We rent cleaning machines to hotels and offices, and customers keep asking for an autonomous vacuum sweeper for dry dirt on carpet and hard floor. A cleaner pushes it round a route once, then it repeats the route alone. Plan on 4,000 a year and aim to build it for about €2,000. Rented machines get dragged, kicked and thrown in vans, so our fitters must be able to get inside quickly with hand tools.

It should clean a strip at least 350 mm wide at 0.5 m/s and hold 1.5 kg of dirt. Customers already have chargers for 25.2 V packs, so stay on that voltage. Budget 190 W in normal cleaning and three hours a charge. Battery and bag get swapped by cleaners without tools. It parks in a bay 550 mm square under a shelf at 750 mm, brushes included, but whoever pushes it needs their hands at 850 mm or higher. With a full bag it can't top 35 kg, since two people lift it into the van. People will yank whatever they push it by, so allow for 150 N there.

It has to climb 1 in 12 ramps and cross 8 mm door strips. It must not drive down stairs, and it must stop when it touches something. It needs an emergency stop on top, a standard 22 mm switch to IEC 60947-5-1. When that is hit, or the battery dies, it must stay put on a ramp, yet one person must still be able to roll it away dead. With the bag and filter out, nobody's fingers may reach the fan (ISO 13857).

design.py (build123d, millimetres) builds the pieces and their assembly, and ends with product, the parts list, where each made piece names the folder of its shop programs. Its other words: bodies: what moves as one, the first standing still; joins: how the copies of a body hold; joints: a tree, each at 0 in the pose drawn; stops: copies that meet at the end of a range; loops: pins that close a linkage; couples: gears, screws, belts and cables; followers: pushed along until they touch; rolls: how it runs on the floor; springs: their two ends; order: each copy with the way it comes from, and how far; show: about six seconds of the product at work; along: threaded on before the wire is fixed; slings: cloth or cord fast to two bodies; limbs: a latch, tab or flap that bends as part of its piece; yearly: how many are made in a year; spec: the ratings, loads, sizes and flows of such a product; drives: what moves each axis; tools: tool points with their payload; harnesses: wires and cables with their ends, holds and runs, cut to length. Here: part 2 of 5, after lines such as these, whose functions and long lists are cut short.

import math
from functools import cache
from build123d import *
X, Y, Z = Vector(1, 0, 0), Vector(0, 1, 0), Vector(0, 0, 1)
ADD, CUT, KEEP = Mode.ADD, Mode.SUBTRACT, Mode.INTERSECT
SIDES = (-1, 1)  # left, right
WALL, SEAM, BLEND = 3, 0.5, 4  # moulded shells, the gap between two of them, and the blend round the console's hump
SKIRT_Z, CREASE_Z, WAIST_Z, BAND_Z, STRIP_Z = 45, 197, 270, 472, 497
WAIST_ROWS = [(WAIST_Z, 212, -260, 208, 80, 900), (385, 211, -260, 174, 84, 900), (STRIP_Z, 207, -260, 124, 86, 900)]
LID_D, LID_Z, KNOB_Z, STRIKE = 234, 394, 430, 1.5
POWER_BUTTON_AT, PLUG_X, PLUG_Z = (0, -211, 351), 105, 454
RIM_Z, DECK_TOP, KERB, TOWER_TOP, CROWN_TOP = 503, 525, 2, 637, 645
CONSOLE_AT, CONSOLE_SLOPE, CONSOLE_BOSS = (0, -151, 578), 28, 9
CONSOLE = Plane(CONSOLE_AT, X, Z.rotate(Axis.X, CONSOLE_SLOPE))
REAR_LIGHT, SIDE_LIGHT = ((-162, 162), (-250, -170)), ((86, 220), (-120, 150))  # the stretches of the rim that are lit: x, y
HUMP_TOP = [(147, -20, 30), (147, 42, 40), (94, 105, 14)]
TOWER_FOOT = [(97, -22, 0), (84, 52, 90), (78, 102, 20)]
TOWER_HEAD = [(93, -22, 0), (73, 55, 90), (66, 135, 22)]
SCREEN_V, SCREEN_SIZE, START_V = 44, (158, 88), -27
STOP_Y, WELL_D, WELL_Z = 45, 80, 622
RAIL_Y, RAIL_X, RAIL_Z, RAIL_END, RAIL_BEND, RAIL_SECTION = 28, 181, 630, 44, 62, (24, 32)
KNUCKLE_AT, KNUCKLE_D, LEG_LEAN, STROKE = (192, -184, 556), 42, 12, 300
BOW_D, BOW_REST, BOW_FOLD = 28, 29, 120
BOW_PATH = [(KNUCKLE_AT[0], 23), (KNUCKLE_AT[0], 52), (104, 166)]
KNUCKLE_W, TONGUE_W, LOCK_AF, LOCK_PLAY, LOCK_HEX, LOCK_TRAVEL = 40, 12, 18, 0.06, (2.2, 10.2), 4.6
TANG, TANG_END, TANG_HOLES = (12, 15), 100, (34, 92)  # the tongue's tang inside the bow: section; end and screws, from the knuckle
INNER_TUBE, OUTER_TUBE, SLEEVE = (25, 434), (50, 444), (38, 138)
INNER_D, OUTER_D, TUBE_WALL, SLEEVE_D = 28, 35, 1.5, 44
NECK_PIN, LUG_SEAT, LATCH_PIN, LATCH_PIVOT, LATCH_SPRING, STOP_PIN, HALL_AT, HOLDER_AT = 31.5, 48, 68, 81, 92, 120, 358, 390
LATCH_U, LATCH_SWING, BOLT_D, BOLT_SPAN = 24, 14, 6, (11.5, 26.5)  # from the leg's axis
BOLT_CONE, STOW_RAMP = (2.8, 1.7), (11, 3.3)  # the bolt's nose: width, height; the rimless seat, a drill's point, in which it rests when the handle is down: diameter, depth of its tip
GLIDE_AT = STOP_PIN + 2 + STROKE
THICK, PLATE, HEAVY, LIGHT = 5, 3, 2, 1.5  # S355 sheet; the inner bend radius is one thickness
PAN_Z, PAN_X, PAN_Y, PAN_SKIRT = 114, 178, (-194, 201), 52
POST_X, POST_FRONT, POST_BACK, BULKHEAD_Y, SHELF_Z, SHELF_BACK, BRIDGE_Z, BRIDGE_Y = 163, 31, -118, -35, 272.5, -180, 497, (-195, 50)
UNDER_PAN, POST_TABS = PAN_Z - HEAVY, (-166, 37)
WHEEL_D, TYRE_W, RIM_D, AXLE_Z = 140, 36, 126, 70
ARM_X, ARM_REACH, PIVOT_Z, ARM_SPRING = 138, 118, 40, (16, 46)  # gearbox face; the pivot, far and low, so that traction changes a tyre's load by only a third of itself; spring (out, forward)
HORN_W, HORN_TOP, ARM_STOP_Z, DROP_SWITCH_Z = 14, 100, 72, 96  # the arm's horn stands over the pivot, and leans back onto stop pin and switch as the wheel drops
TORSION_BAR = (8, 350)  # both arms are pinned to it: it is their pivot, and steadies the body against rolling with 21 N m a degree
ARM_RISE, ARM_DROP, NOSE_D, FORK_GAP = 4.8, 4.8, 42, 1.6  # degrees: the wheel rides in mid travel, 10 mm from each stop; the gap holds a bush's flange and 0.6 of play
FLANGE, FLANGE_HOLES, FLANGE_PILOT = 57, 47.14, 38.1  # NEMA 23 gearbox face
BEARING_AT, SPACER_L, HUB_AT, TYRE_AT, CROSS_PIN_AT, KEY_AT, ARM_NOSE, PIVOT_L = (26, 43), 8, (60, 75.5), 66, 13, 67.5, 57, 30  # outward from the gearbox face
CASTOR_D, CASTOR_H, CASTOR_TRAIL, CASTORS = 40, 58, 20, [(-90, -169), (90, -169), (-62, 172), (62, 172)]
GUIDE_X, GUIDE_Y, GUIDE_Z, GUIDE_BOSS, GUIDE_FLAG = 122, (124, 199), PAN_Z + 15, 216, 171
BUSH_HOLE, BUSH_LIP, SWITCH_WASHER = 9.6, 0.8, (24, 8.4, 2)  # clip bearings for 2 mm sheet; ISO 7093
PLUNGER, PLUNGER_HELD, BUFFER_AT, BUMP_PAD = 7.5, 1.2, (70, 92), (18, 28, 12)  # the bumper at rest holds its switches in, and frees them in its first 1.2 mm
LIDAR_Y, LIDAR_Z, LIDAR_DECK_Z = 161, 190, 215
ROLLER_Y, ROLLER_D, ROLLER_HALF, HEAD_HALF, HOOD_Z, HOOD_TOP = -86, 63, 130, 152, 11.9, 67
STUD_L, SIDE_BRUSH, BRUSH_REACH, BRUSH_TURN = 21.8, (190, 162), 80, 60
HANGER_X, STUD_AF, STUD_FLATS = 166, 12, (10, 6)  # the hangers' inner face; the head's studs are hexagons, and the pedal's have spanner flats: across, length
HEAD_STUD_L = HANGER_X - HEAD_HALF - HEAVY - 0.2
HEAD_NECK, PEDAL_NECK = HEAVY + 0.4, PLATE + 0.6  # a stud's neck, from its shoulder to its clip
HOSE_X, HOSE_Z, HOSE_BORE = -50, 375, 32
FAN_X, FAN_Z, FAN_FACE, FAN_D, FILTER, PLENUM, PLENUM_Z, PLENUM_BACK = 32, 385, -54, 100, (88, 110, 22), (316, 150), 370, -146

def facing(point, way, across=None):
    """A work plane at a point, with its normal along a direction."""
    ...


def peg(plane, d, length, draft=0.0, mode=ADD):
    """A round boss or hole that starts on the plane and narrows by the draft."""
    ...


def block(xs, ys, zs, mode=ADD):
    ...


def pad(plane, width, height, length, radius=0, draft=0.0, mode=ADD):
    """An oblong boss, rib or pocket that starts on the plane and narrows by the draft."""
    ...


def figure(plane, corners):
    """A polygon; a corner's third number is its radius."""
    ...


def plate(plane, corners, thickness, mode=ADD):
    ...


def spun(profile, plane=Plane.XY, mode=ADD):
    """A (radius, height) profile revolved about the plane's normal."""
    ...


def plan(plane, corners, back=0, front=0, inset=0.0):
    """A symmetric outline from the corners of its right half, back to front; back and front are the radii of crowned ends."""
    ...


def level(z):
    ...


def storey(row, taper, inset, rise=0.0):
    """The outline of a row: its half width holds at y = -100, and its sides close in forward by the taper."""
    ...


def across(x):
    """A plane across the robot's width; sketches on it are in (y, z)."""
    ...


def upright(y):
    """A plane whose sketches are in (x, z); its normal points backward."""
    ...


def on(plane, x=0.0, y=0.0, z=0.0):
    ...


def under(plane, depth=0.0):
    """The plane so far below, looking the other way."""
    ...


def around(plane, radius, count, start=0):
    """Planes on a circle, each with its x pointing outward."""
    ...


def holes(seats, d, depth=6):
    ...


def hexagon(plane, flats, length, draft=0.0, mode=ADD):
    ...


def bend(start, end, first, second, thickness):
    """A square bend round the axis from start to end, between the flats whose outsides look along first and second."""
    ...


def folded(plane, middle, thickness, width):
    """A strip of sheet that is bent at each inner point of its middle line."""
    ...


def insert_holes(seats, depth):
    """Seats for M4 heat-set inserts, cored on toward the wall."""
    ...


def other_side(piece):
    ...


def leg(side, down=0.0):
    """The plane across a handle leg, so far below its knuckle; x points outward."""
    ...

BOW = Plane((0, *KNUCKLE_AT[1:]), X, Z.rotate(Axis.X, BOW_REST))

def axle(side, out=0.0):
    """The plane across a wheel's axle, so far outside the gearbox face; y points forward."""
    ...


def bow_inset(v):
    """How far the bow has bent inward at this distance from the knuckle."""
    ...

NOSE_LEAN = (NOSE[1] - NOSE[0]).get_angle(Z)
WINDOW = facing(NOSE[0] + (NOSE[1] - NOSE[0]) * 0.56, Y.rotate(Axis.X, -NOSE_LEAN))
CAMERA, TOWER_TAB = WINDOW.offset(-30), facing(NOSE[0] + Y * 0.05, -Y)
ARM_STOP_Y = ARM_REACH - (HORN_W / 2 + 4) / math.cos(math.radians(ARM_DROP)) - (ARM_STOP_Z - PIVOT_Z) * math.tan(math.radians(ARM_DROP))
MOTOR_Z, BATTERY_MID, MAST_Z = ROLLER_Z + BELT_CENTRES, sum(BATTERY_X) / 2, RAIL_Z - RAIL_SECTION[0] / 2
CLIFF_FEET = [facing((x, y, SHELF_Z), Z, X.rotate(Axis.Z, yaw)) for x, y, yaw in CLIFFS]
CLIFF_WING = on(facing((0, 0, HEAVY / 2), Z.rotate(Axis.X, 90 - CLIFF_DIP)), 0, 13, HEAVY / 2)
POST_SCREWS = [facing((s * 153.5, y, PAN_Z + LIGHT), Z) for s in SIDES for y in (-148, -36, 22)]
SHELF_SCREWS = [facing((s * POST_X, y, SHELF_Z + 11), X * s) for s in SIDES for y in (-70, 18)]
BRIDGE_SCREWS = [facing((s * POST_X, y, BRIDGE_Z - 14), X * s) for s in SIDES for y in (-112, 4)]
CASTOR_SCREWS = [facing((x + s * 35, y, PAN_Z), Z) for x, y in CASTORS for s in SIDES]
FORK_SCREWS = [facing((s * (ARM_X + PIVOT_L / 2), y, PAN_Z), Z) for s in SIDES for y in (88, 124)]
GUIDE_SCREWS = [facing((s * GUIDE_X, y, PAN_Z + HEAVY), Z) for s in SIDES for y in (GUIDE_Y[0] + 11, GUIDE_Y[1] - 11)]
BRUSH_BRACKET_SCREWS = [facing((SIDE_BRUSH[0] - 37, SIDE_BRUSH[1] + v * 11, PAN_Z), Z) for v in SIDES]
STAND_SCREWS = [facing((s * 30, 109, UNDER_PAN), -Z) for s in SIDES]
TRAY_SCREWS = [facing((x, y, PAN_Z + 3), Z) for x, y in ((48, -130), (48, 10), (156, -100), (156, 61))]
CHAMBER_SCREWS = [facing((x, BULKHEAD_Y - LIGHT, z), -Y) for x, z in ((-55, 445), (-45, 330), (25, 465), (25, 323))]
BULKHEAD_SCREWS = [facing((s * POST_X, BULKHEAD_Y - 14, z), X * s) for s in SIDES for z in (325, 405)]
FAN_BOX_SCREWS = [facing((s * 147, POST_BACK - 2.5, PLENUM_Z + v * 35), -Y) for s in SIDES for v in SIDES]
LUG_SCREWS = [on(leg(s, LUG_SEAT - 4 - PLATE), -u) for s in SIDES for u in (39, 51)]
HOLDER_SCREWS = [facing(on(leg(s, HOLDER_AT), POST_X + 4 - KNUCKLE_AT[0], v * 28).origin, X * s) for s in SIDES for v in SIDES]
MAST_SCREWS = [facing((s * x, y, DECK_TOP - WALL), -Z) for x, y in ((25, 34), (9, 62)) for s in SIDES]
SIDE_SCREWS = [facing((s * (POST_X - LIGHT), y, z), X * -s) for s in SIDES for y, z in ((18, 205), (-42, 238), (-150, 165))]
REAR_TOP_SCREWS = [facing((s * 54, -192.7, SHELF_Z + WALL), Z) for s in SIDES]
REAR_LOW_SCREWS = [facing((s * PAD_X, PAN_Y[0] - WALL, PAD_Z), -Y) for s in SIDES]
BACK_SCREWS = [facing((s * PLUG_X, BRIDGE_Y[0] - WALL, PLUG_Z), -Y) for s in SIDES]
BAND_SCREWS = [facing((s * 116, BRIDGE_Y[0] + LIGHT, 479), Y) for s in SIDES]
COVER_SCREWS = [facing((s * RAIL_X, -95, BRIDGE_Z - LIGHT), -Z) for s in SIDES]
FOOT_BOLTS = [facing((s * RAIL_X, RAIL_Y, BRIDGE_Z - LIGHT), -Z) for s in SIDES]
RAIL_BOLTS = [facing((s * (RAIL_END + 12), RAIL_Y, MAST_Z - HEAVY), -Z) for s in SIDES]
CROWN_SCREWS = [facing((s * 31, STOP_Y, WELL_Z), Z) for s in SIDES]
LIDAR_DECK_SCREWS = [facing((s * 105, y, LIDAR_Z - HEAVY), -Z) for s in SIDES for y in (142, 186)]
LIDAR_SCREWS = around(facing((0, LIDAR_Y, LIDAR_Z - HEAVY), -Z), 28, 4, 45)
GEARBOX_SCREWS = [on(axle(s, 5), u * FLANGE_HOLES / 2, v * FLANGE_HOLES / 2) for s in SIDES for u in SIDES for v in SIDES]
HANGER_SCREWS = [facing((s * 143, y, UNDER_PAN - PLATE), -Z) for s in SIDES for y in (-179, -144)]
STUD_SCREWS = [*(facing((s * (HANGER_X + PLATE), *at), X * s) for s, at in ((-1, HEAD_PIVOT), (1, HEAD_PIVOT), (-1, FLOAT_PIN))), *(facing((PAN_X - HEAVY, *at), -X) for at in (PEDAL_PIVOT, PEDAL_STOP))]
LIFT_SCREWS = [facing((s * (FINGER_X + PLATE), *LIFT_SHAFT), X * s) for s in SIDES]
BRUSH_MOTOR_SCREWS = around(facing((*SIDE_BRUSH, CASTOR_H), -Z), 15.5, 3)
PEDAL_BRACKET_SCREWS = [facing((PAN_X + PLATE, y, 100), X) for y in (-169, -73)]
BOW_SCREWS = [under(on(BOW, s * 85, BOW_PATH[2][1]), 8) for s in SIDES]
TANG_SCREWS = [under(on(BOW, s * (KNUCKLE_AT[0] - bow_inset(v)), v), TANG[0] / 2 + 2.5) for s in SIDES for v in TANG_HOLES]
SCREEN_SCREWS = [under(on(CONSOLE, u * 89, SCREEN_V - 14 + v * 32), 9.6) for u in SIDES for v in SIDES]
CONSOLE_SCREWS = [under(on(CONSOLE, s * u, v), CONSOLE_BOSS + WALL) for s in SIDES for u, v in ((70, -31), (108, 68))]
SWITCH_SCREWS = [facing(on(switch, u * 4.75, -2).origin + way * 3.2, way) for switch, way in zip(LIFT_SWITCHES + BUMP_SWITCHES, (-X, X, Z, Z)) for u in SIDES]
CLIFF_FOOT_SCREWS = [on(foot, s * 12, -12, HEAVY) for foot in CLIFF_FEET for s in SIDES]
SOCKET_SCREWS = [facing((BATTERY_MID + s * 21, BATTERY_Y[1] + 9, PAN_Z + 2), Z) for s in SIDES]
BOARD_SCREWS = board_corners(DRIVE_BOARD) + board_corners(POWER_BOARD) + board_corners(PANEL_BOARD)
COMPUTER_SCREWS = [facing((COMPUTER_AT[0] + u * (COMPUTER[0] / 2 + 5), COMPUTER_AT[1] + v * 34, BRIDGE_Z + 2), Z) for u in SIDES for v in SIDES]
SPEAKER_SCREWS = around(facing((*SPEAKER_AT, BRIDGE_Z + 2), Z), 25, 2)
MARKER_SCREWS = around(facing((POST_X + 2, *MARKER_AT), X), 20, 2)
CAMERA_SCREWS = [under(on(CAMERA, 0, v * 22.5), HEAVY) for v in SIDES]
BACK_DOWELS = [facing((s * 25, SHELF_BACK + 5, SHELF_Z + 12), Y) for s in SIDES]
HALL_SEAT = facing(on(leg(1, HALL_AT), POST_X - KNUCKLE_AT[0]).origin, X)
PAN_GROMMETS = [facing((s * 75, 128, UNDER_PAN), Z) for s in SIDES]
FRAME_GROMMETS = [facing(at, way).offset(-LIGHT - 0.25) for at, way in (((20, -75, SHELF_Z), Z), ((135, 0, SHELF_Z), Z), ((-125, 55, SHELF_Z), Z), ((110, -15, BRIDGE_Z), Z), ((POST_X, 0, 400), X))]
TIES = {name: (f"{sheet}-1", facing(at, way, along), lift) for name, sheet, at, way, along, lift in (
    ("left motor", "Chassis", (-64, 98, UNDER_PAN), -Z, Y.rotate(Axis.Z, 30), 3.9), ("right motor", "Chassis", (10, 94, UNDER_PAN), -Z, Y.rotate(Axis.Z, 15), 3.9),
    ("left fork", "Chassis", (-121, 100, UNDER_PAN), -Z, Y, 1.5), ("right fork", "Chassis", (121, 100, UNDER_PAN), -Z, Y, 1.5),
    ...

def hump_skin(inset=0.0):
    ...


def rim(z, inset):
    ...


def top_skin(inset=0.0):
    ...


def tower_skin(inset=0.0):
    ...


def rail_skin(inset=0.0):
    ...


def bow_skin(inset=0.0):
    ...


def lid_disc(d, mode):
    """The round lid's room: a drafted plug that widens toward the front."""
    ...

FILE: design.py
def led_tape(xs, ys):
    """Flexible tape on the inside of the top cover's rim; it shines down into the light strip's edge from end to end."""
    with BuildPart() as part:
        loft([rim(RIM_Z - WALL, WALL), rim(DECK_TOP - 6.5, WALL + 1)], ruled=True)
        loft([rim(RIM_Z - WALL, WALL + 2), rim(DECK_TOP - 6.5, WALL + 3)], ruled=True, mode=CUT)
        block(xs, ys, (RIM_Z + 0.2, RIM_Z + 6.2), KEEP)
    return part.part


TAPE_SOCKET = facing((-100, -210, RIM_Z + 3.2), Y)


def make_led_tape_rear():
    """It feeds the left tape through a JST PH socket."""
    with BuildPart() as part:
        add(led_tape(REAR_LIGHT[0], (-250, -189)))
        pad(under(TAPE_SOCKET), 9.6, 5.8, 6.8)
        pad(under(TAPE_SOCKET), 8.2, 4.8, 4.8, mode=CUT)
    return part.part


# ---------------------------------------------------------------- the top
def sound_slot():
    with BuildPart() as part:
        pad(facing((0, -228, 513), -Y), 38, 4, 40, 1.5, -1)
    return part.part


def kerb(inset=0.0):
    """The raised edge round the sides and the front of the deck; it stops at the feet of the rails."""
    foot, top, narrower = DECK_TOP - 1 - 0.7 * inset, DECK_TOP + KERB - inset, inset / 2
    with BuildPart() as part:
        loft([rim(foot, 5.2 + narrower), rim(top, 7.5 + narrower)], ruled=True)
        loft([rim(foot, 14 - narrower), rim(top, 12 - narrower)], ruled=True, mode=CUT)
        plate(across(-250), [(-250, foot - 1), (inset - 120, foot - 1), (inset - 100, top + 2), (-250, top + 2)], 500, CUT)
        for s in SIDES:
            pad(facing((s * RAIL_X, RAIL_Y, foot), Z), *(size + 0.6 + 4 * inset for size in RAIL_SECTION), 4, 8, -3, CUT)
    return part.part


def console_cups(d, depth, top):
    """Upright cups under the console's ledge, whose floors take its screws."""
    with BuildPart() as part:
        for seat in CONSOLE_SCREWS:
            peg(facing(seat.offset(-2 * WALL).origin - Z * 15, Z), d, 30, -1.5)
        split(bisect_by=CONSOLE.offset(-depth))
        split(bisect_by=CONSOLE.offset(-top), keep=Keep.BOTTOM)
    return part.part


def make_top_cover(slotted=True):
    with BuildPart() as brow:  # over the lid
        loft([rim(RIM_Z, -2), rim(DECK_TOP - 5, -1)], ruled=True)
        lid_disc(LID_D + 8, KEEP)
    with BuildPart() as part:
        add([top_skin(), kerb(), brow.part])
        add([top_skin(WALL), kerb(WALL)], mode=CUT)
        extrude(plan(CONSOLE.offset(-10), HUMP_TOP, 320, 0, 9), 14, dir=Z, mode=CUT)  # the console lies on the ledge round this opening
        add(console_cups(17.5, CONSOLE_BOSS + WALL, WALL))
        add(console_cups(12.5, CONSOLE_BOSS, 0), mode=CUT)
        if slotted:
            holes(CONSOLE_SCREWS, 3.2, WALL)
        lid_disc(LID_D + 1, CUT)
        for s in SIDES:
            pad(facing((s * 168, -174, RIM_Z - 1), Z), 16, 27, 16.2, 0, 3, CUT)  # the sleeve's lug passes under the rim
        if slotted:
            add(sound_slot(), mode=CUT)
        for seat in FOOT_BOLTS:
            peg(under(seat, LIGHT), 13, DECK_TOP - BRIDGE_Z - 2, -0.5)
            peg(under(seat, LIGHT), 7.2, 30, 0.5, CUT)
        for seat in COVER_SCREWS:
            peg(under(seat, LIGHT), 9.5, DECK_TOP - BRIDGE_Z - 2, -0.5)
        insert_holes([seat.offset(-LIGHT) for seat in COVER_SCREWS], 25)
        holes(MAST_SCREWS, 4.5)
        pad(facing(TOWER_TAB.offset(1.1).origin, -Z).offset(-1), 10.6, 2.8, 5, 0, 1, CUT)
        for s in SIDES:
            pad(facing((s * 56, 45, DECK_TOP - 4), Z), 26, 44, 5, 6, -2, CUT)  # cable ways into the tower
        with BuildPart(mode=Mode.PRIVATE) as lip:
            extrude(plan(level(DECK_TOP - 1), TOWER_FOOT, 0, 600, WALL + 0.6), 4, dir=Z)
            extrude(plan(level(DECK_TOP - 1), TOWER_FOOT, 0, 600, WALL + 2.6), 4, dir=Z, mode=CUT)
            block((-120, 120), (20, 130), (500, 540), KEEP)
        add(lip.part)
    return part.part


def make_console():
    start = on(Plane.XY, 0, START_V)
    with BuildPart() as part:
        loft([plan(level(z), HUMP_TOP, 320, 0, inset) for z, inset in ((-WALL, 0), (-1, 0.03), (0, 1))], ruled=True)
        pad(on(level(-WALL), 0, SCREEN_V), SCREEN_SIZE[0] - 2, SCREEN_SIZE[1] - 1, WALL, 2, -30, CUT)
        holes([start], 22.3)
        for seat in SCREEN_SCREWS + CONSOLE_SCREWS:
            foot = on(level(-CONSOLE_BOSS), *tuple(CONSOLE.to_local_coords(seat.origin))[:2])
            peg(foot, 6, 6.5, -1)
            peg(foot, 2.3, 7, 0.5, CUT)
    return part.part


def make_tower():
    with BuildPart() as part:
        add(tower_skin())
        add(tower_skin(WALL), mode=CUT)
        add(hump_skin(-1.2), mode=CUT)
        plate(across(-120), [(-40, 600), (-18.5, 600), (-18.5, 650), (-40, 650)], 240, CUT)
        pad(facing((-120, RAIL_Y, RAIL_Z + 10), X), RAIL_SECTION[1] + 1, RAIL_SECTION[0] + 21, 240, 8, mode=CUT)
        pad(facing(WINDOW.origin - Y * 25, Y), 18, 72, 50, 8.9, mode=CUT)
        pad(TOWER_TAB, 10, 4, 2.2, 0, 1)  # it centres the nose in the cover, and takes the gate
    return part.part


def make_camera_window():
    with BuildPart() as part:
        pad(Plane.XY, 25, 82, 2.4, 12.4, 1)
        pad(level(1.4), 16, 73, 1, 7.9, -20, CUT)
    return part.part


def make_crown():
    well = facing((0, STOP_Y, WELL_Z), Z)
    with BuildPart() as part:
        loft([plan(level(z), TOWER_HEAD, 0, 600, inset) for z, inset in ((TOWER_TOP, 0), (CROWN_TOP - 2, 0.3), (CROWN_TOP, 2))], ruled=True)
        with BuildPart(mode=Mode.PRIVATE) as ribs:  # they locate the tower's head
            loft([plan(level(z), TOWER_HEAD, 0, 600, inset) for z, inset in ((TOWER_TOP - 3, WALL + 1.2), (TOWER_TOP, WALL + 0.3), (CROWN_TOP - 2, WALL))], ruled=True)
            with BuildPart(mode=KEEP):
                for s in SIDES:
                    pad(facing((s * 35, 134, CROWN_TOP), -Z), 2.2, 12, 12, 0, 1)
                    pad(facing((s * 68, 85, CROWN_TOP), -Z), 12, 2.2, 12, 0, 1)
        loft([plan(level(z), TOWER_HEAD, 0, 600, inset) for z, inset in ((TOWER_TOP - 1, 3.5), (CROWN_TOP - 2.5, 3.7))], ruled=True, mode=CUT)
        add(ribs.part)
        block((-110, 110), (RAIL_Y - 16.5, RAIL_Y + 16.5), (630, CROWN_TOP - 2.5), CUT)
        plate(across(-89), [(-22, TOWER_TOP), (-21.4, 580), (-19.6, 580), (-19, TOWER_TOP)], 178)  # the apron behind the bow
        height = CROWN_TOP - WELL_Z
        spun([(0, MAST_Z - WELL_Z), (WELL_D / 2, MAST_Z - WELL_Z, 3), (WELL_D / 2 + 2.5, height - 1), (0, height - 1)], well)
        spun([(0, 0), (WELL_D / 2 - 2.5, 0, 1.5), (WELL_D / 2, height), (0, height)], well, CUT)
        holes([well], 22.3)  # IEC 60947-5-1 mounting hole
        holes(CROWN_SCREWS, 4.5)
        for s in SIDES:
            pad(facing((s * 66, -11, CROWN_TOP), -Z), 16, 4, 4, mode=CUT)
    return part.part


def make_bow_rest():
    """A soft blue pad on the crown's back edge, on which the folded bow lies."""
    with BuildPart() as part:
        plate(across(-13), [(5, 0), (4, 2.5, 1), (-13.4, 2.5, 2), (-13.6, -9), (-11.1, -9), (-11.1, 0)], 26)
        pad(under(Plane.XY), 16, 4, 2.5)
    return part.part


def rail_joint(section, short):
    """A strip along both seams of a rail; its section is measured from the inside of the wall."""
    inside, foot = RAIL_SECTION[0] / 2 - WALL, facing((RAIL_X, 0, DECK_TOP + short), Z)
    with BuildPart() as part:
        with BuildLine(Plane.XZ) as path:
            FilletPolyline((RAIL_X, foot.origin.Z), (RAIL_X, RAIL_Z), (RAIL_END + 9 + short, RAIL_Z), radius=RAIL_BEND)
        for s in SIDES:
            sweep(figure(foot, [(s * (inside + u), v) for u, v in section]), path.wire())
    return part.part


def rail_half(side, melt):
    """One half of a carrying rail; an M6 nut lies captive between the halves at each end.
    The tongue of one half is welded into the step of the other as a shear joint; melt is what each flank has extra as moulded."""
    nuts = [facing((RAIL_X, 0, DECK_TOP), Z), facing((RAIL_END + 12, 0, MAST_Z), Z)]
    with BuildPart() as part:
        for inset, mode in ((0, ADD), (WALL, CUT)):
            with BuildPart(mode=mode):
                add(rail_skin(inset))
                for end, way in (((RAIL_X, 0, DECK_TOP), Z), ((RAIL_END, 0, RAIL_Z), X)):
                    split(bisect_by=facing(Vector(end) + way * inset, way - Y * side * 0.01))
        with BuildPart(mode=Mode.PRIVATE) as cheeks:
            for nut in nuts:
                for u in SIDES:
                    pad(facing(nut.origin + Vector(u * 6.3, 0, 5.5), Y * side), 2.2, 7, 14, 0, -0.5)
            add(rail_skin(WALL / 2), mode=KEEP)
        add(cheeks.part)
        for nut in nuts:
            peg(nut.offset(-1), 6.6, 4.5, mode=CUT)
        split(bisect_by=facing((0, 0, 0), Y * side))
        flank = [(1.45 + melt, -1.5), (1.5 + melt, 0.5)]
        if side > 0:
            add(rail_joint([(0.2, 0.5), (0.3, -1.5), *flank], 14.2))
        else:
            add(rail_joint([(-1, 0.5), (-1, -1.8), (1.1, -1.8), *flank], 14), mode=CUT)
    return part.part


RAIL_MELT = 0.12


def make_rail_half_a(melt=0.0):
    return rail_half(1, melt)


def make_rail_half_b(melt=0.0):
    return rail_half(-1, melt)


# ---------------------------------------------------------------- the handle; its pieces stand in a leg's frame, with z = 0 at the knuckle
def bow_half(side):
    """Two M4 screws at each end clamp both halves onto the tongue's tang."""
    seats, clamps = ([facing((*tuple(BOW.to_local_coords(seat.origin))[:2], 0), Z * side) for seat in screws] for screws in (BOW_SCREWS, TANG_SCREWS))
    with BuildPart() as part:
        add(bow_skin())
        add(bow_skin(WALL), mode=CUT)
        split(bisect_by=facing((0, 0, 0), Z * side))
        for seat in seats:
            peg(seat, 10.5 if side < 0 else 7.5, 12, -1)
            if side < 0:
                spun([(0, 0), (1.9, 0), (2, 8), (3.5, 8), (3.7, 15), (0, 15)], seat, CUT)
            else:
                peg(seat, 2.8, 11, 0.5, CUT)
        for seat in (clamp.offset(TANG[0] / 2) for clamp in clamps):
            peg(seat, 12 if side < 0 else 10, 6, -1)
            if side < 0:
                spun([(0, 0), (2.2, 0), (2.25, 2.5), (4.1, 2.5), (4.3, 9), (0, 9)], seat, CUT)
            else:
                insert_holes([under(seat)], 6.4)
    return part.part


def make_bow_upper():
    return bow_half(1)


def make_bow_lower():
    return bow_half(-1)


def gate_flat(plane, height):
    # a small drafted flat on a knuckle's rim, where the gate is trimmed off
    pad(on(plane, 0, -KNUCKLE_D / 2 - 0.8), 12, 2, height, 0, -0.6, CUT)


TANG_BORES = [facing((TANG[0] / 2, v, -bow_inset(v)), X) for v in TANG_HOLES]


def make_bow_tongue(drilled=True):
    """The middle leaf of a knuckle: z is the hinge, and the H-section tang along y follows the bow round its first bend."""
    edge, half = KNUCKLE_D / 2, TONGUE_W / 2
    with BuildPart() as part:
        spun([(0, -half), (edge - 0.3, -half, 0.8), (edge, 0), (edge - 0.3, half, 0.8), (0, half)])
        for s in SIDES:
            pad(facing((0, 20, 0), Z * s), 20, 5, half, 0, 2)
            gate_flat(facing((0, 0, 0), Z * s, X * s), half)
        spun([(0, 21.1), (4, 21.1), (13.5, 21.6), (13.5, BOW_PATH[0][1] - 0.2), (4, BOW_PATH[0][1] + 0.3), (0, BOW_PATH[0][1] + 0.3)], facing((0, 0, 0), Y))
        deep, wide = (size / 2 for size in TANG)
        half_section = [(deep, 0), (deep - 0.14, wide), (3.4, wide), (3, 1.5), (-3, 1.5), (-3.4, wide), (0.14 - deep, wide)]
        section = half_section + [(-x, -z) for x, z in half_section]
        loft([figure(on(upright(v), 0, -bow_inset(v)), section) for v in (BOW_PATH[0][1] - 0.3, BOW_PATH[1][1], TANG_END + 1)], ruled=True)
        split(bisect_by=facing((0, TANG_END, -bow_inset(TANG_END)), -Y.rotate(Axis.X, 2)))
        split(bisect_by=facing((0, TANG_END, -bow_inset(TANG_END)), -Y.rotate(Axis.X, -2)))
        for s in SIDES:
            spun([(13.7, 1.5, 1), (17.7, 1.5, 1), (18, half), (13.4, half)], facing((0, 0, 0), Z * s), CUT)
        hexagon(level(LOCK_HEX[0] - LOCK_TRAVEL), LOCK_AF + LOCK_PLAY, 9, -0.55, CUT)
        peg(level(-half), 8.3, 4, 1, CUT)
        if drilled:
            holes(TANG_BORES, 4.3, TANG[0])
    return part.part


def make_knuckle_cheek_right():
    """Half of a knuckle's fork; two of them plug into the inner tube."""
    edge, inner, outer, hinge = KNUCKLE_D / 2, TONGUE_W / 2 + 0.2, KNUCKLE_W / 2, facing((0, 0, 0), X)
    with BuildPart() as part:
        spun([(0, -22.5), (2, -22.5), (14, -22), (14, -INNER_TUBE[0]), (12.4, -INNER_TUBE[0]), (12.4, -58.6), (11.4, -59.6), (9, -60), (9, -25.6), (2, -25.2), (0, -25.2)])
        split(bisect_by=hinge)
        spun([(0, inner), (edge, inner), (edge - 0.4, outer, 2.5), (0, outer)], hinge)
        pad(facing((inner, 0, -18), X), 24, 13.6, 10, 3, 2)
        gate_flat(facing((inner, 0, 0), X, Z), outer)
        spun([(13.4, inner), (18, inner), (17.5, outer - 3, 1), (13.8, outer - 3, 1)], hinge, CUT)
        hexagon(facing((LOCK_HEX[1], 0, 0), -X, Z.rotate(Axis.X, BOW_REST - LEG_LEAN)), LOCK_AF + LOCK_PLAY, 4.5, -0.55, CUT)
        peg(hinge.offset(13), 17.6, 8, -2, CUT)
        peg(hinge.offset(9), 8.15, 5, mode=CUT)
        peg(facing((8, 0, -NECK_PIN), X), 5.1, 5, 0.6, CUT)
    return part.part


def make_knuckle_cheek_left():
    return other_side(make_knuckle_cheek_right())


LOCK_PIN = [(0, -13), (3.5, -13), (4, -12.5), (4, LOCK_HEX[0]), (10.5, LOCK_HEX[0]), (10.5, LOCK_HEX[1]), (4, LOCK_HEX[1]), (4, 18), (2.5, 18), (2.5, 23), (2, 23.5), (0, 23.5)]


def make_lock_pin():
    """The knuckle's axle. Its hexagon locks tongue and cheek together until the button pushes it into the tongue."""
    with BuildPart() as part:
        spun(LOCK_PIN)
        hexagon(level(-15), LOCK_AF, 40, mode=KEEP)
    return part.part


def make_lock_button():
    with BuildPart() as part:
        spun([(2.53, 18), (4.2, 18), (4.35, 24), (6.5, 24), (6.65, 18), (8.5, 18), (8.3, 26, 1.8), (0, 26.4), (0, 24), (2.53, 24)])
    return part.part


def tube(d, span):
    spun([(d / 2 - TUBE_WALL, -span[0]), (d / 2, -span[0]), (d / 2, -span[1]), (d / 2 - TUBE_WALL, -span[1])])


# A hole in a leg's piece is: distance down, the side it enters from, diameter, depth from 25 off the axis
BOLT_HOLE, STOW_HOLE = BOLT_D + 0.8, facing((INNER_D / 2, 0, -LATCH_PIN), X)
INNER_HOLES = [(NECK_PIN, 1, 5, 42), (LATCH_PIN + STROKE, 1, BOLT_HOLE, 17), (HALL_AT, -1, 6, 17), *((GLIDE_AT + 5, side, 3, 17) for side in SIDES)]
OUTER_HOLES = [(LATCH_PIN, 1, BOLT_D + 0.2, 14), (STOP_PIN, -1, 4, 14)]
SLEEVE_HOLES, SLEEVE_PIVOT = [*OUTER_HOLES, (LATCH_SPRING, 1, 6.5, 12)], facing((LATCH_U, 9, -LATCH_PIVOT), Y)
HOLDER_HOLES = [facing((POST_X - KNUCKLE_AT[0] + 4, v * 28, -HOLDER_AT), X) for v in SIDES]


def cross_seats(table):
    return [(facing((25 * side, 0, -down), X * side), d, depth) for down, side, d, depth in table]


def cross_holes(table):
    for seat, d, depth in cross_seats(table):
        peg(under(seat), d, depth, mode=CUT)


def make_inner_tube():
    """The stowed hole is a detent: a pull of 20 to 40 N on the handle cams both bolts out. The raised hole is square-edged and locks,
    until both rockers are pressed and the handle sinks by its weight."""
    with BuildPart() as part:
        tube(INNER_D, INNER_TUBE)
        cross_holes(INNER_HOLES)
        holes([STOW_HOLE], BOLT_HOLE)
        spun([(0, 0), (STOW_RAMP[0] / 2, 0), (0, STOW_RAMP[1])], under(STOW_HOLE), CUT)
    return part.part


def make_outer_tube():
    with BuildPart() as part:
        tube(OUTER_D, OUTER_TUBE)
        cross_holes(OUTER_HOLES)
    return part.part


def bolt_notch():
    """The way of the bolt's cross pin through the sleeve's ears."""
    with BuildPart() as part:
        pad(facing((LATCH_U - 1.4, 0, -LATCH_PIN), X), 18, 3, 50, 0, -1)
    return part.part


def make_sleeve(drilled=True):
    top, end, edge, seat = -SLEEVE[0], -SLEEVE[1], SLEEVE_D / 2, -OUTER_TUBE[0]
    with BuildPart() as part:
        spun([(0, top), (edge - 0.3, top, 1), (edge, -LUG_SEAT), (edge - 0.9, end, 1), (0, end)])
        pad(on(level(-LUG_SEAT), -37), 42, 22, 4, 3, 2)
        for v in SIDES:
            pad(on(level(4 - LUG_SEAT), -36, v * 9.3), 38, 2.4, 2.5, 0, 2)
            pad(under(on(level(-LUG_SEAT), 23, v * 6)), 8.6, 3.2, LATCH_PIVOT + 4 - LUG_SEAT, 0, 0.55)  # the latch's ears
        bore = INNER_D / 2 + 0.15
        spun([(0, top), (bore + 0.5, top), (bore, top - 0.5), (bore + 0.08, seat + 4.4), (16.55, seat + 4.4), (16.6, seat), (OUTER_D / 2 + 0.03, seat), (OUTER_D / 2 + 0.85, end), (0, end)], mode=CUT)
        spun([(16.5, top), (19.4, top), (19.1, top - 5.5), (16.9, top - 5.5)], mode=CUT)
        holes([on(level(4 - LUG_SEAT), -u) for u in (39, 51)], 4.5)
        if drilled:
            add(bolt_notch(), mode=CUT)
            cross_holes(SLEEVE_HOLES)
            holes([SLEEVE_PIVOT], 2.5, 18)
    return part.part


LATCH_BORES = [(facing((LATCH_U, 12, z), Y), d) for z, d in ((0, 2.7), (LATCH_PIVOT - LATCH_PIN + 0.2, 2.5))]
LATCH_BOLT = [(0, BOLT_SPAN[0]), (BOLT_D / 2 - BOLT_CONE[0], BOLT_SPAN[0]), (BOLT_D / 2, BOLT_SPAN[0] + BOLT_CONE[1]), (BOLT_D / 2, BOLT_SPAN[1] - 0.3), (2.7, BOLT_SPAN[1]), (0, BOLT_SPAN[1])]
BOLT_BORE = facing((BOLT_D / 2, 0, LATCH_U), X)


def make_latch_bolt():
    """It slides square to the leg in sleeve and outer tube, which take a push on the raised handle in shear; none of it reaches the rocker."""
    with BuildPart() as part:
        spun(LATCH_BOLT)
        holes([BOLT_BORE], 2, BOLT_D)
    return part.part


def make_leg_latch(drilled=True):
    """A rocker: pressing its foot draws the bolt out of the inner tube by its cross pin. z = 0 is its pivot."""
    with BuildPart() as part:
        pad(facing((20.7, 0, -0.5), X), 20.6, 35, 16, 1.5, 1.5)
        plate(upright(15), [(20.7, 18), (29.3, 18), (35.4, -19), (26.6, -19), (20.7, 0)], 30, KEEP)
        with BuildPart(mode=Mode.PRIVATE) as room:
            pad(facing((19, 0, 3), X), 16, 38, 16, 0, 1)
            plate(upright(15), [(18, 22), (26.8, 22), (33.4, -19), (18, -19)], 30, KEEP)
        add(room.part, mode=CUT)
        spun([(0, 27.5), (2.1, 27.5), (2.3, 31), (3.2, 31), (3.3, 33), (0, 33)], facing((0, 0, LATCH_PIVOT - LATCH_SPRING), X))
        for seat, d in LATCH_BORES if drilled else ():
            holes([seat], d, 24)
    return part.part


def make_glide_ring(drilled=True):
    outer = OUTER_D / 2 - TUBE_WALL - 0.15
    with BuildPart() as part:
        spun([(INNER_D / 2 + 0.22, 0), (outer, 0), (outer - 0.1, -9.5), (outer - 0.6, -10), (INNER_D / 2 + 0.12, -10)], level(-GLIDE_AT))
        if drilled:
            cross_holes(INNER_HOLES[-2:])
    return part.part


def make_tube_plug():
    seat, bore = INNER_TUBE[1] - OUTER_TUBE[1], OUTER_D / 2 - TUBE_WALL
    with BuildPart() as part:
        spun([(0, 0), (bore - 0.6, 0), (bore - 0.14, -1), (bore - 0.02, seat), (OUTER_D / 2, seat), (OUTER_D / 2 - 0.03, seat - 2, 0.5), (13.5, seat - 2), (13, -2.5), (0, -2.5)], level(-INNER_TUBE[1]))
    return part.part


def make_leg_holder(drilled=True):
    foot, back = level(-HOLDER_AT - 8), POST_X - KNUCKLE_AT[0]
    with BuildPart() as part:
        peg(foot, OUTER_D + 7.5, 16, 1)
        pad(on(foot, back + 2.04), 4.08, 70, 16, 0, 0.51)
        for v in SIDES:
            pad(on(foot, back + 10, v * 16), 16, 3, 16, 0, 1)
        peg(foot, OUTER_D + 0.1, 16, -1, CUT)
        if drilled:
            holes(HOLDER_HOLES, 5.5)
    return part.part


# ---------------------------------------------------------------- the steel frame
M4_CLEAR, M5_CLEAR, M3_NUT, M4_NUT, M5_NUT, STANDOFF_HOLE, GROMMET_HOLE = 4.5, 5.5, 4.2, 5.4, 6.4, 4.2, 26


def tie_bridges(copy):
    for sheet, seat, _ in TIES.values():
        for v in SIDES if sheet == copy else ():
            pad(under(on(seat, 0, v * 4.5)), 6, 3, HEAVY, 0.8, mode=CUT)

def make_chassis():
    edge, back, front, axis = PAN_X - 2 * HEAVY, PAN_Y[0] + 2 * HEAVY, PAN_Y[1] - 2 * HEAVY, PAN_Z - 2 * HEAVY
    bay = (SIDE_BRUSH[0] - 22, SIDE_BRUSH[1] - 23)  # the corner that is cut away for the side brush's motor
    arch = [(-27, axis - 7, 22), (27, axis - 7, 22), (27, PAN_SKIRT, 3)]  # for the wheel arm; on the right it runs on over the toggle
    skirts = {-1: [(-27, PAN_SKIRT, 3), *arch, (150, PAN_SKIRT, 10), (front - 2, 76, 6), (front - 2, axis)],
              1: [(-104, PAN_SKIRT, 3), (-94, 76, 6), (-27, 76, 3), *arch, (bay[1] - 2, PAN_SKIRT, 10), (bay[1] - 2, axis)]}
    with BuildPart() as part:
        plate(level(UNDER_PAN), [(-edge, back), (edge, back), (edge, bay[1]), (*bay, 3), (bay[0], front), (-edge, front)], HEAVY)
        for s, skirt in skirts.items():
            bend((s * edge, back + 2, axis), (s * edge, *skirt[-1]), Z, X * s, HEAVY)
            plate(across(s * (PAN_X - 1) - 1), [(back + 2, axis), (back + 2, PAN_SKIRT, 6), *skirt], HEAVY)
        for y, way, low, end in ((back, -1, 58, edge - 2), (front, 1, 76, bay[0] - 2)):
            bend((2 - edge, y, axis), (end, y, axis), Z, Y * way, HEAVY)
            plate(upright(y + 3 * way + 1), [(2 - edge, axis), (2 - edge, low, 6), (end, low, 6), (end, axis)], HEAVY)
        plate(level(92), [(-190, -122), (-22, -122, 27), (-22, -53, 27), (-190, -53)], 30, CUT)  # roller motor and hose
        top = level(PAN_Z)
        holes([on(top, s * (ARM_X + ARM_SPRING[0]), ARM_SPRING[1]) for s in SIDES], 6.2)
        holes([seat.offset(HEAVY) for seat in PAN_GROMMETS], GROMMET_HOLE)
        holes(CASTOR_SCREWS + FORK_SCREWS + BRUSH_BRACKET_SCREWS + STAND_SCREWS + STUD_SCREWS[3:], M5_CLEAR, HEAVY)
        holes(POST_SCREWS + GUIDE_SCREWS + TRAY_SCREWS + REAR_LOW_SCREWS + PEDAL_BRACKET_SCREWS + HANGER_SCREWS, M5_NUT)
        holes([seat.offset(4) for seat in LIFT_SCREWS], 8.2)
        holes(BOARD_SCREWS[:8], STANDOFF_HOLE, 12)
        tie_bridges("Chassis-1")
        holes(SWITCH_SCREWS[4:], 3.2, 11)
        holes(SOCKET_SCREWS, M3_NUT)
        for s in SIDES:
            for y in POST_TABS:
                pad(under(on(top, s * (POST_X - LIGHT / 2), y)), 2, 8.3, HEAVY, mode=CUT)
    return part.part


@cache
def make_post_right():
    inner, foot, head = POST_X - 2 * LIGHT, PAN_Z + 2 * LIGHT, BRIDGE_Z - 2 * LIGHT
    tab = leg(1, LUG_SEAT + 2 * LIGHT)
    tab_ends = [on(tab, inner - KNUCKLE_AT[0], v).origin for v in (10, -10)]
    back = POST_BACK + 2 * LIGHT
    tab_outline = [(-4, foot), (-4, UNDER_PAN + 0.2, 0.8), (4, UNDER_PAN + 0.2, 0.8), (4, foot + 10, 4), (-6, foot + 20, 4)]
    heel, toe = ([(y + s * u, *rest) for u, *rest in tab_outline] for s, y in zip(SIDES, POST_TABS))  # they locate the post in the pan
    with BuildPart() as part:
        outline = [(-160, foot), (-134, foot), (-128, 148, 10), (-52, 148, 10), (-48, foot), (POST_FRONT, foot), *toe, (POST_FRONT, 468, 10), (44, 482, 6), (44, head), (-148, head),
                   *[(p.Y, p.Z) for p in tab_ends], (-180, 470, 10), (back, 440, 10), (back, 290, 10), (-160, 240, 20), *heel[::-1]]
        plate(across(POST_X - LIGHT), outline, LIGHT)
        for start, end in ((-160, -134), (-48, POST_FRONT)):
            bend((inner, start, foot), (inner, end, foot), X, -Z, LIGHT)
            plate(level(PAN_Z), [(inner, start), (148.2, start, 3), (148.2, end, 3), (inner, end)], LIGHT)
        bend((POST_X + LIGHT, -108, head), (POST_X + LIGHT, 44, head), -X, Z, LIGHT)
        plate(level(BRIDGE_Z - LIGHT), [(POST_X + LIGHT, -108), (194, -108, 5), (194, 44, 8), (POST_X + LIGHT, 44)], LIGHT)
        bend((inner, back, 320), (inner, back, 420), X, -Y, LIGHT)
        plate(upright(POST_BACK + LIGHT), [(inner, 320), (138, 320, 4), (138, 420, 4), (inner, 420)], LIGHT)
        bend(*tab_ends, X, tab.z_dir, LIGHT)
        plate(on(tab, -KNUCKLE_AT[0], 0, LIGHT), [(inner, -10), (133, -10, 3), (133, 10, 3), (inner, 10)], LIGHT)
        pad(facing((POST_X - 3, -22, 190), X), 50, 56, 6, 12, mode=CUT)
        pad(facing((POST_X - 3, -82, 375), X), 32, 130, 6, 12, mode=CUT)
        holes(POST_SCREWS + SHELF_SCREWS + BRIDGE_SCREWS + BULKHEAD_SCREWS, M5_CLEAR)
        holes(SIDE_SCREWS + COVER_SCREWS, M4_CLEAR)
        holes(FAN_BOX_SCREWS + HOLDER_SCREWS, M5_NUT)
        holes(LUG_SCREWS, M4_NUT, 9)
        holes(FOOT_BOLTS, 6.6)
        holes(MARKER_SCREWS, M3_NUT)
        holes([HALL_SEAT], 8.2)
        tie_bridges("Post right-1")
        holes([FRAME_GROMMETS[-1].offset(HEAVY)], GROMMET_HOLE)
    return part.part


def make_post_left():
    return other_side(make_post_right())


def side_flanges(axis_z, ys, end_z):
    """Flanges that turn up or down from a level sheet and lie against the posts."""
    edge = POST_X - 3 * LIGHT
    for s in SIDES:
        bend((s * edge, ys[0], axis_z), (s * edge, ys[1], axis_z), Z if end_z < axis_z else -Z, X * s, LIGHT)
        plate(across(s * (edge + 2.25) - 0.75), [(ys[0], axis_z), (ys[0], end_z, 4), (ys[1], end_z, 4), (ys[1], axis_z)], LIGHT)


def rear_flange(face, axis_z, xs, end_z):
    bend((xs[0], face + 3, axis_z), (xs[1], face + 3, axis_z), Z if end_z < axis_z else -Z, -Y, LIGHT)
    plate(upright(face + LIGHT), [(xs[0], axis_z), (xs[0], end_z, 4), (xs[1], end_z, 4), (xs[1], axis_z)], LIGHT)


def make_shelf():
    edge, low = POST_X - 3 * LIGHT, SHELF_Z - LIGHT
    with BuildPart() as part:
        extrude(storey(WAIST_ROWS[0], 1.5, 5, low - WAIST_Z), LIGHT, dir=Z)  # the front closes the waist over the lidar
        block((-250, 250), (-300, 40), (low, SHELF_Z), CUT)
        extrude(plan(level(low), [(132, SHELF_BACK + 3, 0), (edge, -140, 10), (edge, 41, 0)]), LIGHT, dir=Z)
        side_flanges(low + 3, (-90, 30), SHELF_Z + 20)
        for seat in REAR_TOP_SCREWS:
            pad(under(on(seat, 0, 8), WALL), 24, 30, LIGHT, 4)
        rear_flange(SHELF_BACK, low + 3, (-40, 40), SHELF_Z + 21)
        holes([on(level(SHELF_Z), HOSE_X, ROLLER_Y)], 52)
        holes([seat.offset(HEAVY) for seat in FRAME_GROMMETS[:3]], GROMMET_HOLE)
        for foot in CLIFF_FEET:
            pad(under(on(foot, 0, 22)), 20, 22, LIGHT, 3, mode=CUT)
        holes(CLIFF_FOOT_SCREWS, M3_NUT)
        holes(SHELF_SCREWS, M5_NUT)
        holes(REAR_TOP_SCREWS, M4_NUT)
        holes(BACK_DOWELS, 8)
        tie_bridges("Shelf-1")
    return part.part


def make_bridge():
    edge = POST_X - 3 * LIGHT
    with BuildPart() as part:
        extrude(plan(level(BRIDGE_Z - LIGHT), [(128, BRIDGE_Y[0] + 3, 0), (edge, -150, 10), (edge, BRIDGE_Y[1], 12)]), LIGHT, dir=Z)
        side_flanges(BRIDGE_Z - 3, (-125, 20), BRIDGE_Z - 22)
        rear_flange(BRIDGE_Y[0], BRIDGE_Z - 3, (-128, 128), PLUG_Z - 7.5)
        holes([FRAME_GROMMETS[3].offset(HEAVY)], GROMMET_HOLE)
        holes(BRIDGE_SCREWS + BACK_SCREWS, M5_NUT)
        holes(BAND_SCREWS, M4_CLEAR)
        tie_bridges("Bridge-1")
        holes(BOARD_SCREWS[8:], STANDOFF_HOLE, 12)
        holes(COMPUTER_SCREWS + SPEAKER_SCREWS, M3_NUT)
    return part.part


def make_bulkhead():
    """A tray: its top and bottom flanges carry the bag chamber and the squeeze of the fan mounts from post to post."""
    edge, face, (low, high), depth = POST_X - 1.5 * LIGHT, BULKHEAD_Y - LIGHT / 2, (313, 473), 22
    with BuildPart() as part:
        folded(level(low + 4), [(-edge, face - depth), (-edge, face), (edge, face), (edge, face - depth)], LIGHT, high - low - 8)
        folded(across(4 - edge), [(face - depth, low), (face, low), (face, high), (face - depth, high)], LIGHT, 2 * edge - 8)
        pad(facing((FAN_X, BULKHEAD_Y, LID_Z), -Y), FILTER[0] + 10, FILTER[1] + 10, 3, 14, mode=CUT)
        for s in SIDES:
            pad(facing((s * 120, BULKHEAD_Y, LID_Z), -Y), 44, 100, 3, 14, mode=CUT)
        holes([facing((HOSE_X, BULKHEAD_Y, HOSE_Z), Y)], 46)
        holes(CHAMBER_SCREWS, M4_CLEAR)
        holes(BULKHEAD_SCREWS, M5_NUT)
    return part.part


def make_handle_yoke():
    """It ties the lugs of both sleeves together, so that a push on the handle doesn't twist the posts."""
    with BuildPart() as part:
        pad(Plane.XY, 2 * POST_X - 6, 15.5, PLATE, 3)
        holes([facing((seat.origin.X, 0, PLATE), Z) for seat in LUG_SCREWS], M4_CLEAR)
    return part.part


def make_mast():
    """It ties the inner ends of the rails together, and carries the crown."""
    with BuildPart() as part:
        folded(across(-65), [(44, DECK_TOP + 1), (15, DECK_TOP + 1), (15, MAST_Z - 1), (68, MAST_Z - 1)], HEAVY, 130)
        for s in SIDES:
            plate(upright(80), [(s * 36, 520), (s * 36, 545, 10), (s * 70, 600), (s * 70, 520)], 80, CUT)
        holes([facing((0, STOP_Y, MAST_Z), Z)], 34)
        holes(MAST_SCREWS[:2] + CROWN_SCREWS, M4_NUT)
        holes(RAIL_BOLTS, 6.6)
    return part.part


def make_camera_bracket():
    top = on(CAMERA, 0, 0, -1).origin + CAMERA.y_dir * -30
    heel = top.Y - (top.Z - DECK_TOP - 1) * math.tan(math.radians(NOSE_LEAN))
    with BuildPart() as part:
        folded(across(-17), [(53, DECK_TOP + 1), (heel, DECK_TOP + 1), (top.Y, top.Z)], HEAVY, 34)
        holes(MAST_SCREWS[2:], M4_NUT)
        holes(CAMERA_SCREWS, 3.2)
    return part.part


def make_lidar_stand():
    with BuildPart() as part:
        folded(across(-42), [(101, PAN_Z + 1), (125, PAN_Z + 1), (125, LIDAR_Z - 1), (140, LIDAR_Z - 1)], HEAVY, 84)
        pad(facing((0, 165, LIDAR_Z - HEAVY), Z), 226, 62, HEAVY, 8)
        for s in SIDES:
            pad(facing((s * 68, 165, LIDAR_Z - HEAVY), Z), 52, 34, HEAVY, 8, mode=CUT)
        holes(STAND_SCREWS, M5_NUT)
        holes(LIDAR_DECK_SCREWS, 3.9)
        holes(LIDAR_SCREWS, 3.4)
        tie_bridges("Lidar stand-1")
    return part.part


def make_cliff_bracket():
    """It aims a cliff sensor forward and down, through the shelf and over the bumper."""
    tip = on(CLIFF_WING, 0, 9, -HEAVY / 2).origin
    with BuildPart() as part:
        folded(across(-19), [(-18, HEAVY / 2), (0, HEAVY / 2), (tip.Y, tip.Z)], HEAVY, 38)
        pad(under(CLIFF_WING), 13, 8, HEAVY, 2, mode=CUT)
        holes([on(CLIFF_WING, s * 12) for s in SIDES], M3_NUT, HEAVY)
        holes([facing(CLIFF_FEET[0].to_local_coords(seat.origin), Z) for seat in CLIFF_FOOT_SCREWS[:2]], 3.4)
    return part.part


def make_castor_bracket():
    high, low = UNDER_PAN - 1, CASTOR_H + 1
    with BuildPart() as part:
        folded(upright(20), [(-42, high), (-23, high), (-23, low), (23, low), (23, high), (42, high)], HEAVY, 40)
        holes([facing((s * 35, 0, UNDER_PAN), Z) for s in SIDES], M5_NUT)
        holes([level(low + 1)], 8.4)
    return part.part


def make_brush_bracket():
    x, y = SIDE_BRUSH
    with BuildPart() as part:
        folded(upright(y + 21), [(x - 46, UNDER_PAN - 1), (x - 25, UNDER_PAN - 1), (x - 25, CASTOR_H + 1), (x + 22, CASTOR_H + 1)], HEAVY, 42)
        fillet(part.edges().filter_by(Axis.Z).group_by(Axis.X)[-1], 15)
        holes(BRUSH_BRACKET_SCREWS, M5_NUT)
        holes(BRUSH_MOTOR_SCREWS, 3.4)
        holes([facing((x, y, CASTOR_H), -Z)], 12.2)
    return part.part


def make_guide_bracket():
    back, front = GUIDE_Y
    with BuildPart() as part:
        folded(across(-15), [(back + 1, GUIDE_Z + 10), (back + 1, PAN_Z + 1), (front - 1, PAN_Z + 1), (front - 1, GUIDE_Z + 10)], HEAVY, 30)
        holes([facing((0, front, GUIDE_Z), Y)], BUSH_HOLE)
        pad(facing((0, back, GUIDE_Z), Y), BUSH_HOLE + 7, BUSH_HOLE, HEAVY, 4.5, mode=CUT)  # the rear bush slides in a slot, so that the bumper can slew when one corner is hit
        for seats, d in ((GUIDE_SCREWS[2:], M5_CLEAR), (SWITCH_SCREWS[6:], 2)):
            holes([on(seat, -GUIDE_X) for seat in seats], d, 9)
    return part.part


def clipped(length, tail=2.8):
    """The end of an 8 mm pin: the groove for a DIN 6799 size 6 clip at that length, and a chamfered tip."""
    return [(4, length), (3, length), (3, length + 0.8), (4, length + 0.8), (4, length + tail - 0.5), (3.5, length + tail), (0, length + tail)]


GUIDE_GROOVES = (GUIDE_BOSS - GUIDE_FLAG - 0.7, GUIDE_BOSS - GUIDE_Y[0] + BUSH_LIP)
GUIDE_PIN = [(0, -10.5), (3.5, -10.5), (4, -9.5), *clipped(GUIDE_GROOVES[0])[:4], *clipped(GUIDE_GROOVES[1])]
ARM_GRIP, LINK_GRIP = PIVOT_L + 2 * (FORK_GAP + HEAVY) + 0.4, PLATE + THICK + 0.7  # from a pin's head to its clip
ARM_PIN, LINK_PIN = ([(0, -2), (5.5, -2), (6, -1.5), (6, 0), (4, 0), *clipped(grip)] for grip in (ARM_GRIP, LINK_GRIP))
STUD, PEDAL_STUD = ([(0, depth), (2.5, depth), (2.5, 0), (5.7, 0), (edge, edge - 5.7), (edge, length), (4, length), *clipped(length + neck)]
                    for depth, edge, length, neck in ((9.5, 7, HEAD_STUD_L, HEAD_NECK), (14, 6, STUD_L, PEDAL_NECK)))
WHEEL_SHAFT = [(0, 23), (6.04, 23), (6.04, 4), (9.5, 4), (10, 4.5), (10, BEARING_AT[0]), (7.5, BEARING_AT[0]), (7.5, HUB_AT[1] - 1), (7, HUB_AT[1] - 0.5), (3, HUB_AT[1] - 0.5), (3, HUB_AT[1] - 15.5), (0, HUB_AT[1] - 15.5)]


def turned(profile):
    with BuildPart() as part:
        spun(profile)
    return part.part


def ring(outer, bore, length):
    return turned([(bore / 2, 0), (outer / 2, 0), (outer / 2, length), (bore / 2, length)])


def make_guide_pin():
    """Its first clip takes the spring and the washer that works the bump switch; the second is the bumper's stop."""
    return turned(GUIDE_PIN)


def make_link_pin():
    return turned(LINK_PIN)


def make_arm_pin():
    return turned(ARM_PIN)


def make_pivot_stud():
    with BuildPart() as part:
        spun(STUD)
        hexagon(level(-1), STUD_AF, 30, mode=KEEP)
    return part.part


def make_pedal_stud():
    flats, length = STUD_FLATS
    with BuildPart() as part:
        spun(PEDAL_STUD)
        for s in SIDES:
            block((-8, 8), (s * flats / 2, s * 8), (STUD_L - length, STUD_L), CUT)
    return part.part


PEDAL_HUB, BEARING_SPACER, FELT_SEAL = (18, 12.15, STUD_L - 0.6), (20, 15.1, SPACER_L), (27.5, 12.4, 4)  # outer, bore, length


def make_pedal_hub():
    return ring(*PEDAL_HUB)


# The arm spring loads each tyre with 95 N, at 5 N a mm: the tyres pull 95 N backward and 140 N forward. The controller ramps the speed at 0.5 m/s2,
# with which the front castors stay down on a 5 degree ramp; on the level they would lift at 1.5
# A spring is: wire, outer diameter, active coils, free length, fitted length
SPRINGS = {"arm": (2.5, 18.5, 7, 44, UNDER_PAN - AXLE_Z - 6.6), "bumper": (0.9, 11, 12, 56, GUIDE_FLAG - SWITCH_WASHER[2] - GUIDE_Y[0] - HEAVY - BUSH_LIP),
           "latch": (0.5, 6, 8, 18, 13.5), "lock": (0.7, 11.5, 3, 16, 11)}


def make_spring(kind):
    wire, outer, _, _, fitted = SPRINGS[kind]
    return ring(outer, outer - 2 * wire, fitted)


def make_bump_pad():
    return slab(*BUMP_PAD)


def make_bearing_spacer():
    return ring(*BEARING_SPACER)


# ---------------------------------------------------------------- drive units; z runs outward along the axle from the gearbox face
PILOT_SEAT, WHEEL_BEARING, CIRCLIP_GROOVE = (FLANGE_PILOT + 0.05, 2.5), 31.98, (33.7, 1.3)  # 32 N7 for the 6002 bearings, DIN 472 groove
HUB_BORE, KEYWAY, HUB_KEYWAY = 15.03, (5, 12, 4.5), 9.8  # DIN 6885: width, length, floor from the axis; roof in the hub
INSERT_AF, INSERT_GROOVE = 22, (66, 69)  # the wheel's hexagon insert; the nylon keys into the groove across its corners
FORK_BORES = [facing((s * (PIVOT_L / 2 + FORK_GAP + HEAVY), ARM_REACH, PIVOT_Z), X * s) for s in SIDES]
ARM_PIVOT, PIVOT_BORE = on(Plane.XY, AXLE_Z - PIVOT_Z, ARM_REACH), TORSION_BAR[0] + 0.03
ARM_BORE, BAR_BORES = facing(on(ARM_PIVOT, 9.2, 0, PIVOT_L / 2).origin, X), [facing((TORSION_BAR[0] / 2, 0, s * (ARM_X + PIVOT_L / 2)), X) for s in SIDES]
FORK_TAPS = [facing((s * (PIVOT_L / 2 + FORK_GAP + HEAVY), seat.origin.Y, seat.origin.Z), X * s) for s in SIDES for seat in SWITCH_SCREWS[:2]]


def make_arm_fork(bush=10):
    half, back, front, low = PIVOT_L / 2 + FORK_GAP + HEAVY / 2, ARM_REACH - 40, ARM_REACH + 16, PIVOT_Z - 11
    with BuildPart() as part:
        folded(upright(front), [(-half, low), (-half, UNDER_PAN - 1), (half, UNDER_PAN - 1), (half, low)], HEAVY, front - back)
        plate(across(-20), [(back, PAN_Z), (back, 75, 10), (ARM_REACH - 12, low, 8), (front, low, 12), (front, PAN_Z)], 40, KEEP)
        holes(FORK_BORES, bush)
        holes([facing((20, ARM_STOP_Y, ARM_STOP_Z), X)], 8.2, 40)
        holes([facing((0, seat.origin.Y, UNDER_PAN), Z) for seat in FORK_SCREWS[:2]], M5_NUT)
        holes(FORK_TAPS, 2)
    return part.part


def make_torsion_bar():
    edge, end = (size / 2 for size in TORSION_BAR)
    half = [(edge, end - 1), (edge - 1, end), (0, end)]
    with BuildPart() as part:
        spun(half + [(r, -z) for r, z in half[::-1]])
        holes(BAR_BORES, 3, 2 * edge)
    return part.part


def make_wheel_arm_right(machined=True):
    """x points down, and y forward."""
    pivot, stock, drop, top = ARM_PIVOT, 0.4, AXLE_Z - PIVOT_Z, AXLE_Z - HORN_TOP
    back, front, knee = ARM_REACH - HORN_W / 2, ARM_REACH + HORN_W / 2, ARM_SPRING[1] + 12
    with BuildPart() as part:
        pad(Plane.XY, FLANGE, FLANGE, 5, 5, 1)
        outline = [(-18, 25), (18, 25), (drop + 6, back + 5), (drop + 3, front), (top, front, 2), (top, back, 2), (drop - 13, back, 3), (-8, knee, 20)]
        extrude(figure(Plane.XY, outline), 5, dir=Z, taper=1)
        peg(Plane.XY, NOSE_D, ARM_NOSE, 1)
        peg(pivot, 19, PIVOT_L, 1.5)
        extrude(figure(Plane.XY, [(-2.7, 19), (2.7, 19), (2.7, knee - 0.6), (drop - 0.5, back), (drop - 5.3, back + 2.4), (-2.7, knee + 0.6)]), 28, dir=Z, taper=1)
        for rib in around(level(4), 23, 4)[::2]:
            pad(rib, 9, 4, 12, 0, 2)
        seat = BEARING_AT[0]
        spun([(0, 0), (FLANGE_PILOT / 2 - stock, 0), (FLANGE_PILOT / 2 - 0.6, 2.1), (17, 2.1), (16.3, seat - 4, 1), (13.7, seat - 4), (13.5, seat + stock), (15.1, seat + stock), (16 - stock + 0.1, ARM_NOSE), (0, ARM_NOSE)], mode=CUT)
        peg(pivot, 6.4, PIVOT_L, -1, CUT)
        for seat in GEARBOX_SCREWS[4:]:
            peg(facing(axle(1, 5).to_local_coords(seat.origin), Z), 5.4, 5, -2, CUT)
        if machined:
            peg(Plane.XY, *PILOT_SEAT, mode=CUT)
            peg(level(BEARING_AT[0]), WHEEL_BEARING, 40, mode=CUT)
            peg(level(ARM_NOSE - 0.5), WHEEL_BEARING, 1, -45, CUT)
            peg(level(BEARING_AT[1] + 9), *CIRCLIP_GROOVE, mode=CUT)
            peg(pivot, PIVOT_BORE, PIVOT_L, mode=CUT)
            holes([ARM_BORE], 3, 18.4)
            peg(facing((-5, ARM_SPRING[1], ARM_SPRING[0]), X), 6, 10, mode=CUT)
    return part.part


def make_wheel_arm_left(machined=True):
    return other_side(make_wheel_arm_right(machined))


def make_wheel_shaft():
    with BuildPart() as part:
        spun(WHEEL_SHAFT)
        peg(facing((0, -11, CROSS_PIN_AT), Y), 4, 22, mode=CUT)
        pad(facing((0, KEYWAY[2], KEY_AT), Y), *KEYWAY[:2], 4, 2.49, mode=CUT)
    return part.part


def make_hub_insert(bored=True):
    """The steel heart of a wheel, which takes the key and the end screw's clamp. Its keyway lies toward x."""
    start, end = HUB_AT
    with BuildPart() as part:
        hexagon(level(start), INSERT_AF, end - start)
        spun([(INSERT_AF / 2 + 0.2, INSERT_GROOVE[0]), (16, INSERT_GROOVE[0]), (16, INSERT_GROOVE[1]), (INSERT_AF / 2 + 0.2, INSERT_GROOVE[1])], mode=CUT)
        if bored:
            holes([level(end)], HUB_BORE, end - start)
            block((0, HUB_KEYWAY), (-KEYWAY[0] / 2, KEYWAY[0] / 2), HUB_AT, CUT)
    return part.part


def make_wheel_hub():
    inner, outer, edge = TYRE_AT - TYRE_W / 2, TYRE_AT + TYRE_W / 2, RIM_D / 2
    start, end = HUB_AT
    with BuildPart() as part:
        spun([(10, start), (16, start), (16.3, end - 3.5), (18.8, end - 3.5), (19, outer - 5), (40, outer - 9.5), (47, outer - 9.5), (52, outer - 3), (edge - 3.4, outer - 3), (edge - 3, inner),
              (edge, inner), (edge - 0.4, outer), (50.5, outer, 2), (45.5, outer - 6.5, 2), (40.3, outer - 6.5), (19, outer - 2), (16.1, outer - 2), (16, end), (10, end)])
        for rib in around(level(outer - 8), 42, 6):
            pad(under(rib), 37, 2.2, 22, 0, 0.6)
        add(make_hub_insert(bored=False), mode=CUT)
        with BuildPart(mode=Mode.PRIVATE) as gussets:  # they carry the ribs on up to the dished face
            for rib in around(level(outer - 8), 42, 6):
                pad(rib, 37, 2.2, 7, 0, -0.6)
            spun([(20, inner), (20, outer - 4), (40, outer - 8.2), (46.5, outer - 8.2), (51.5, outer - 2), (edge - 1, outer - 2), (edge - 1, inner)], mode=KEEP)
        add(gussets.part)
    return part.part
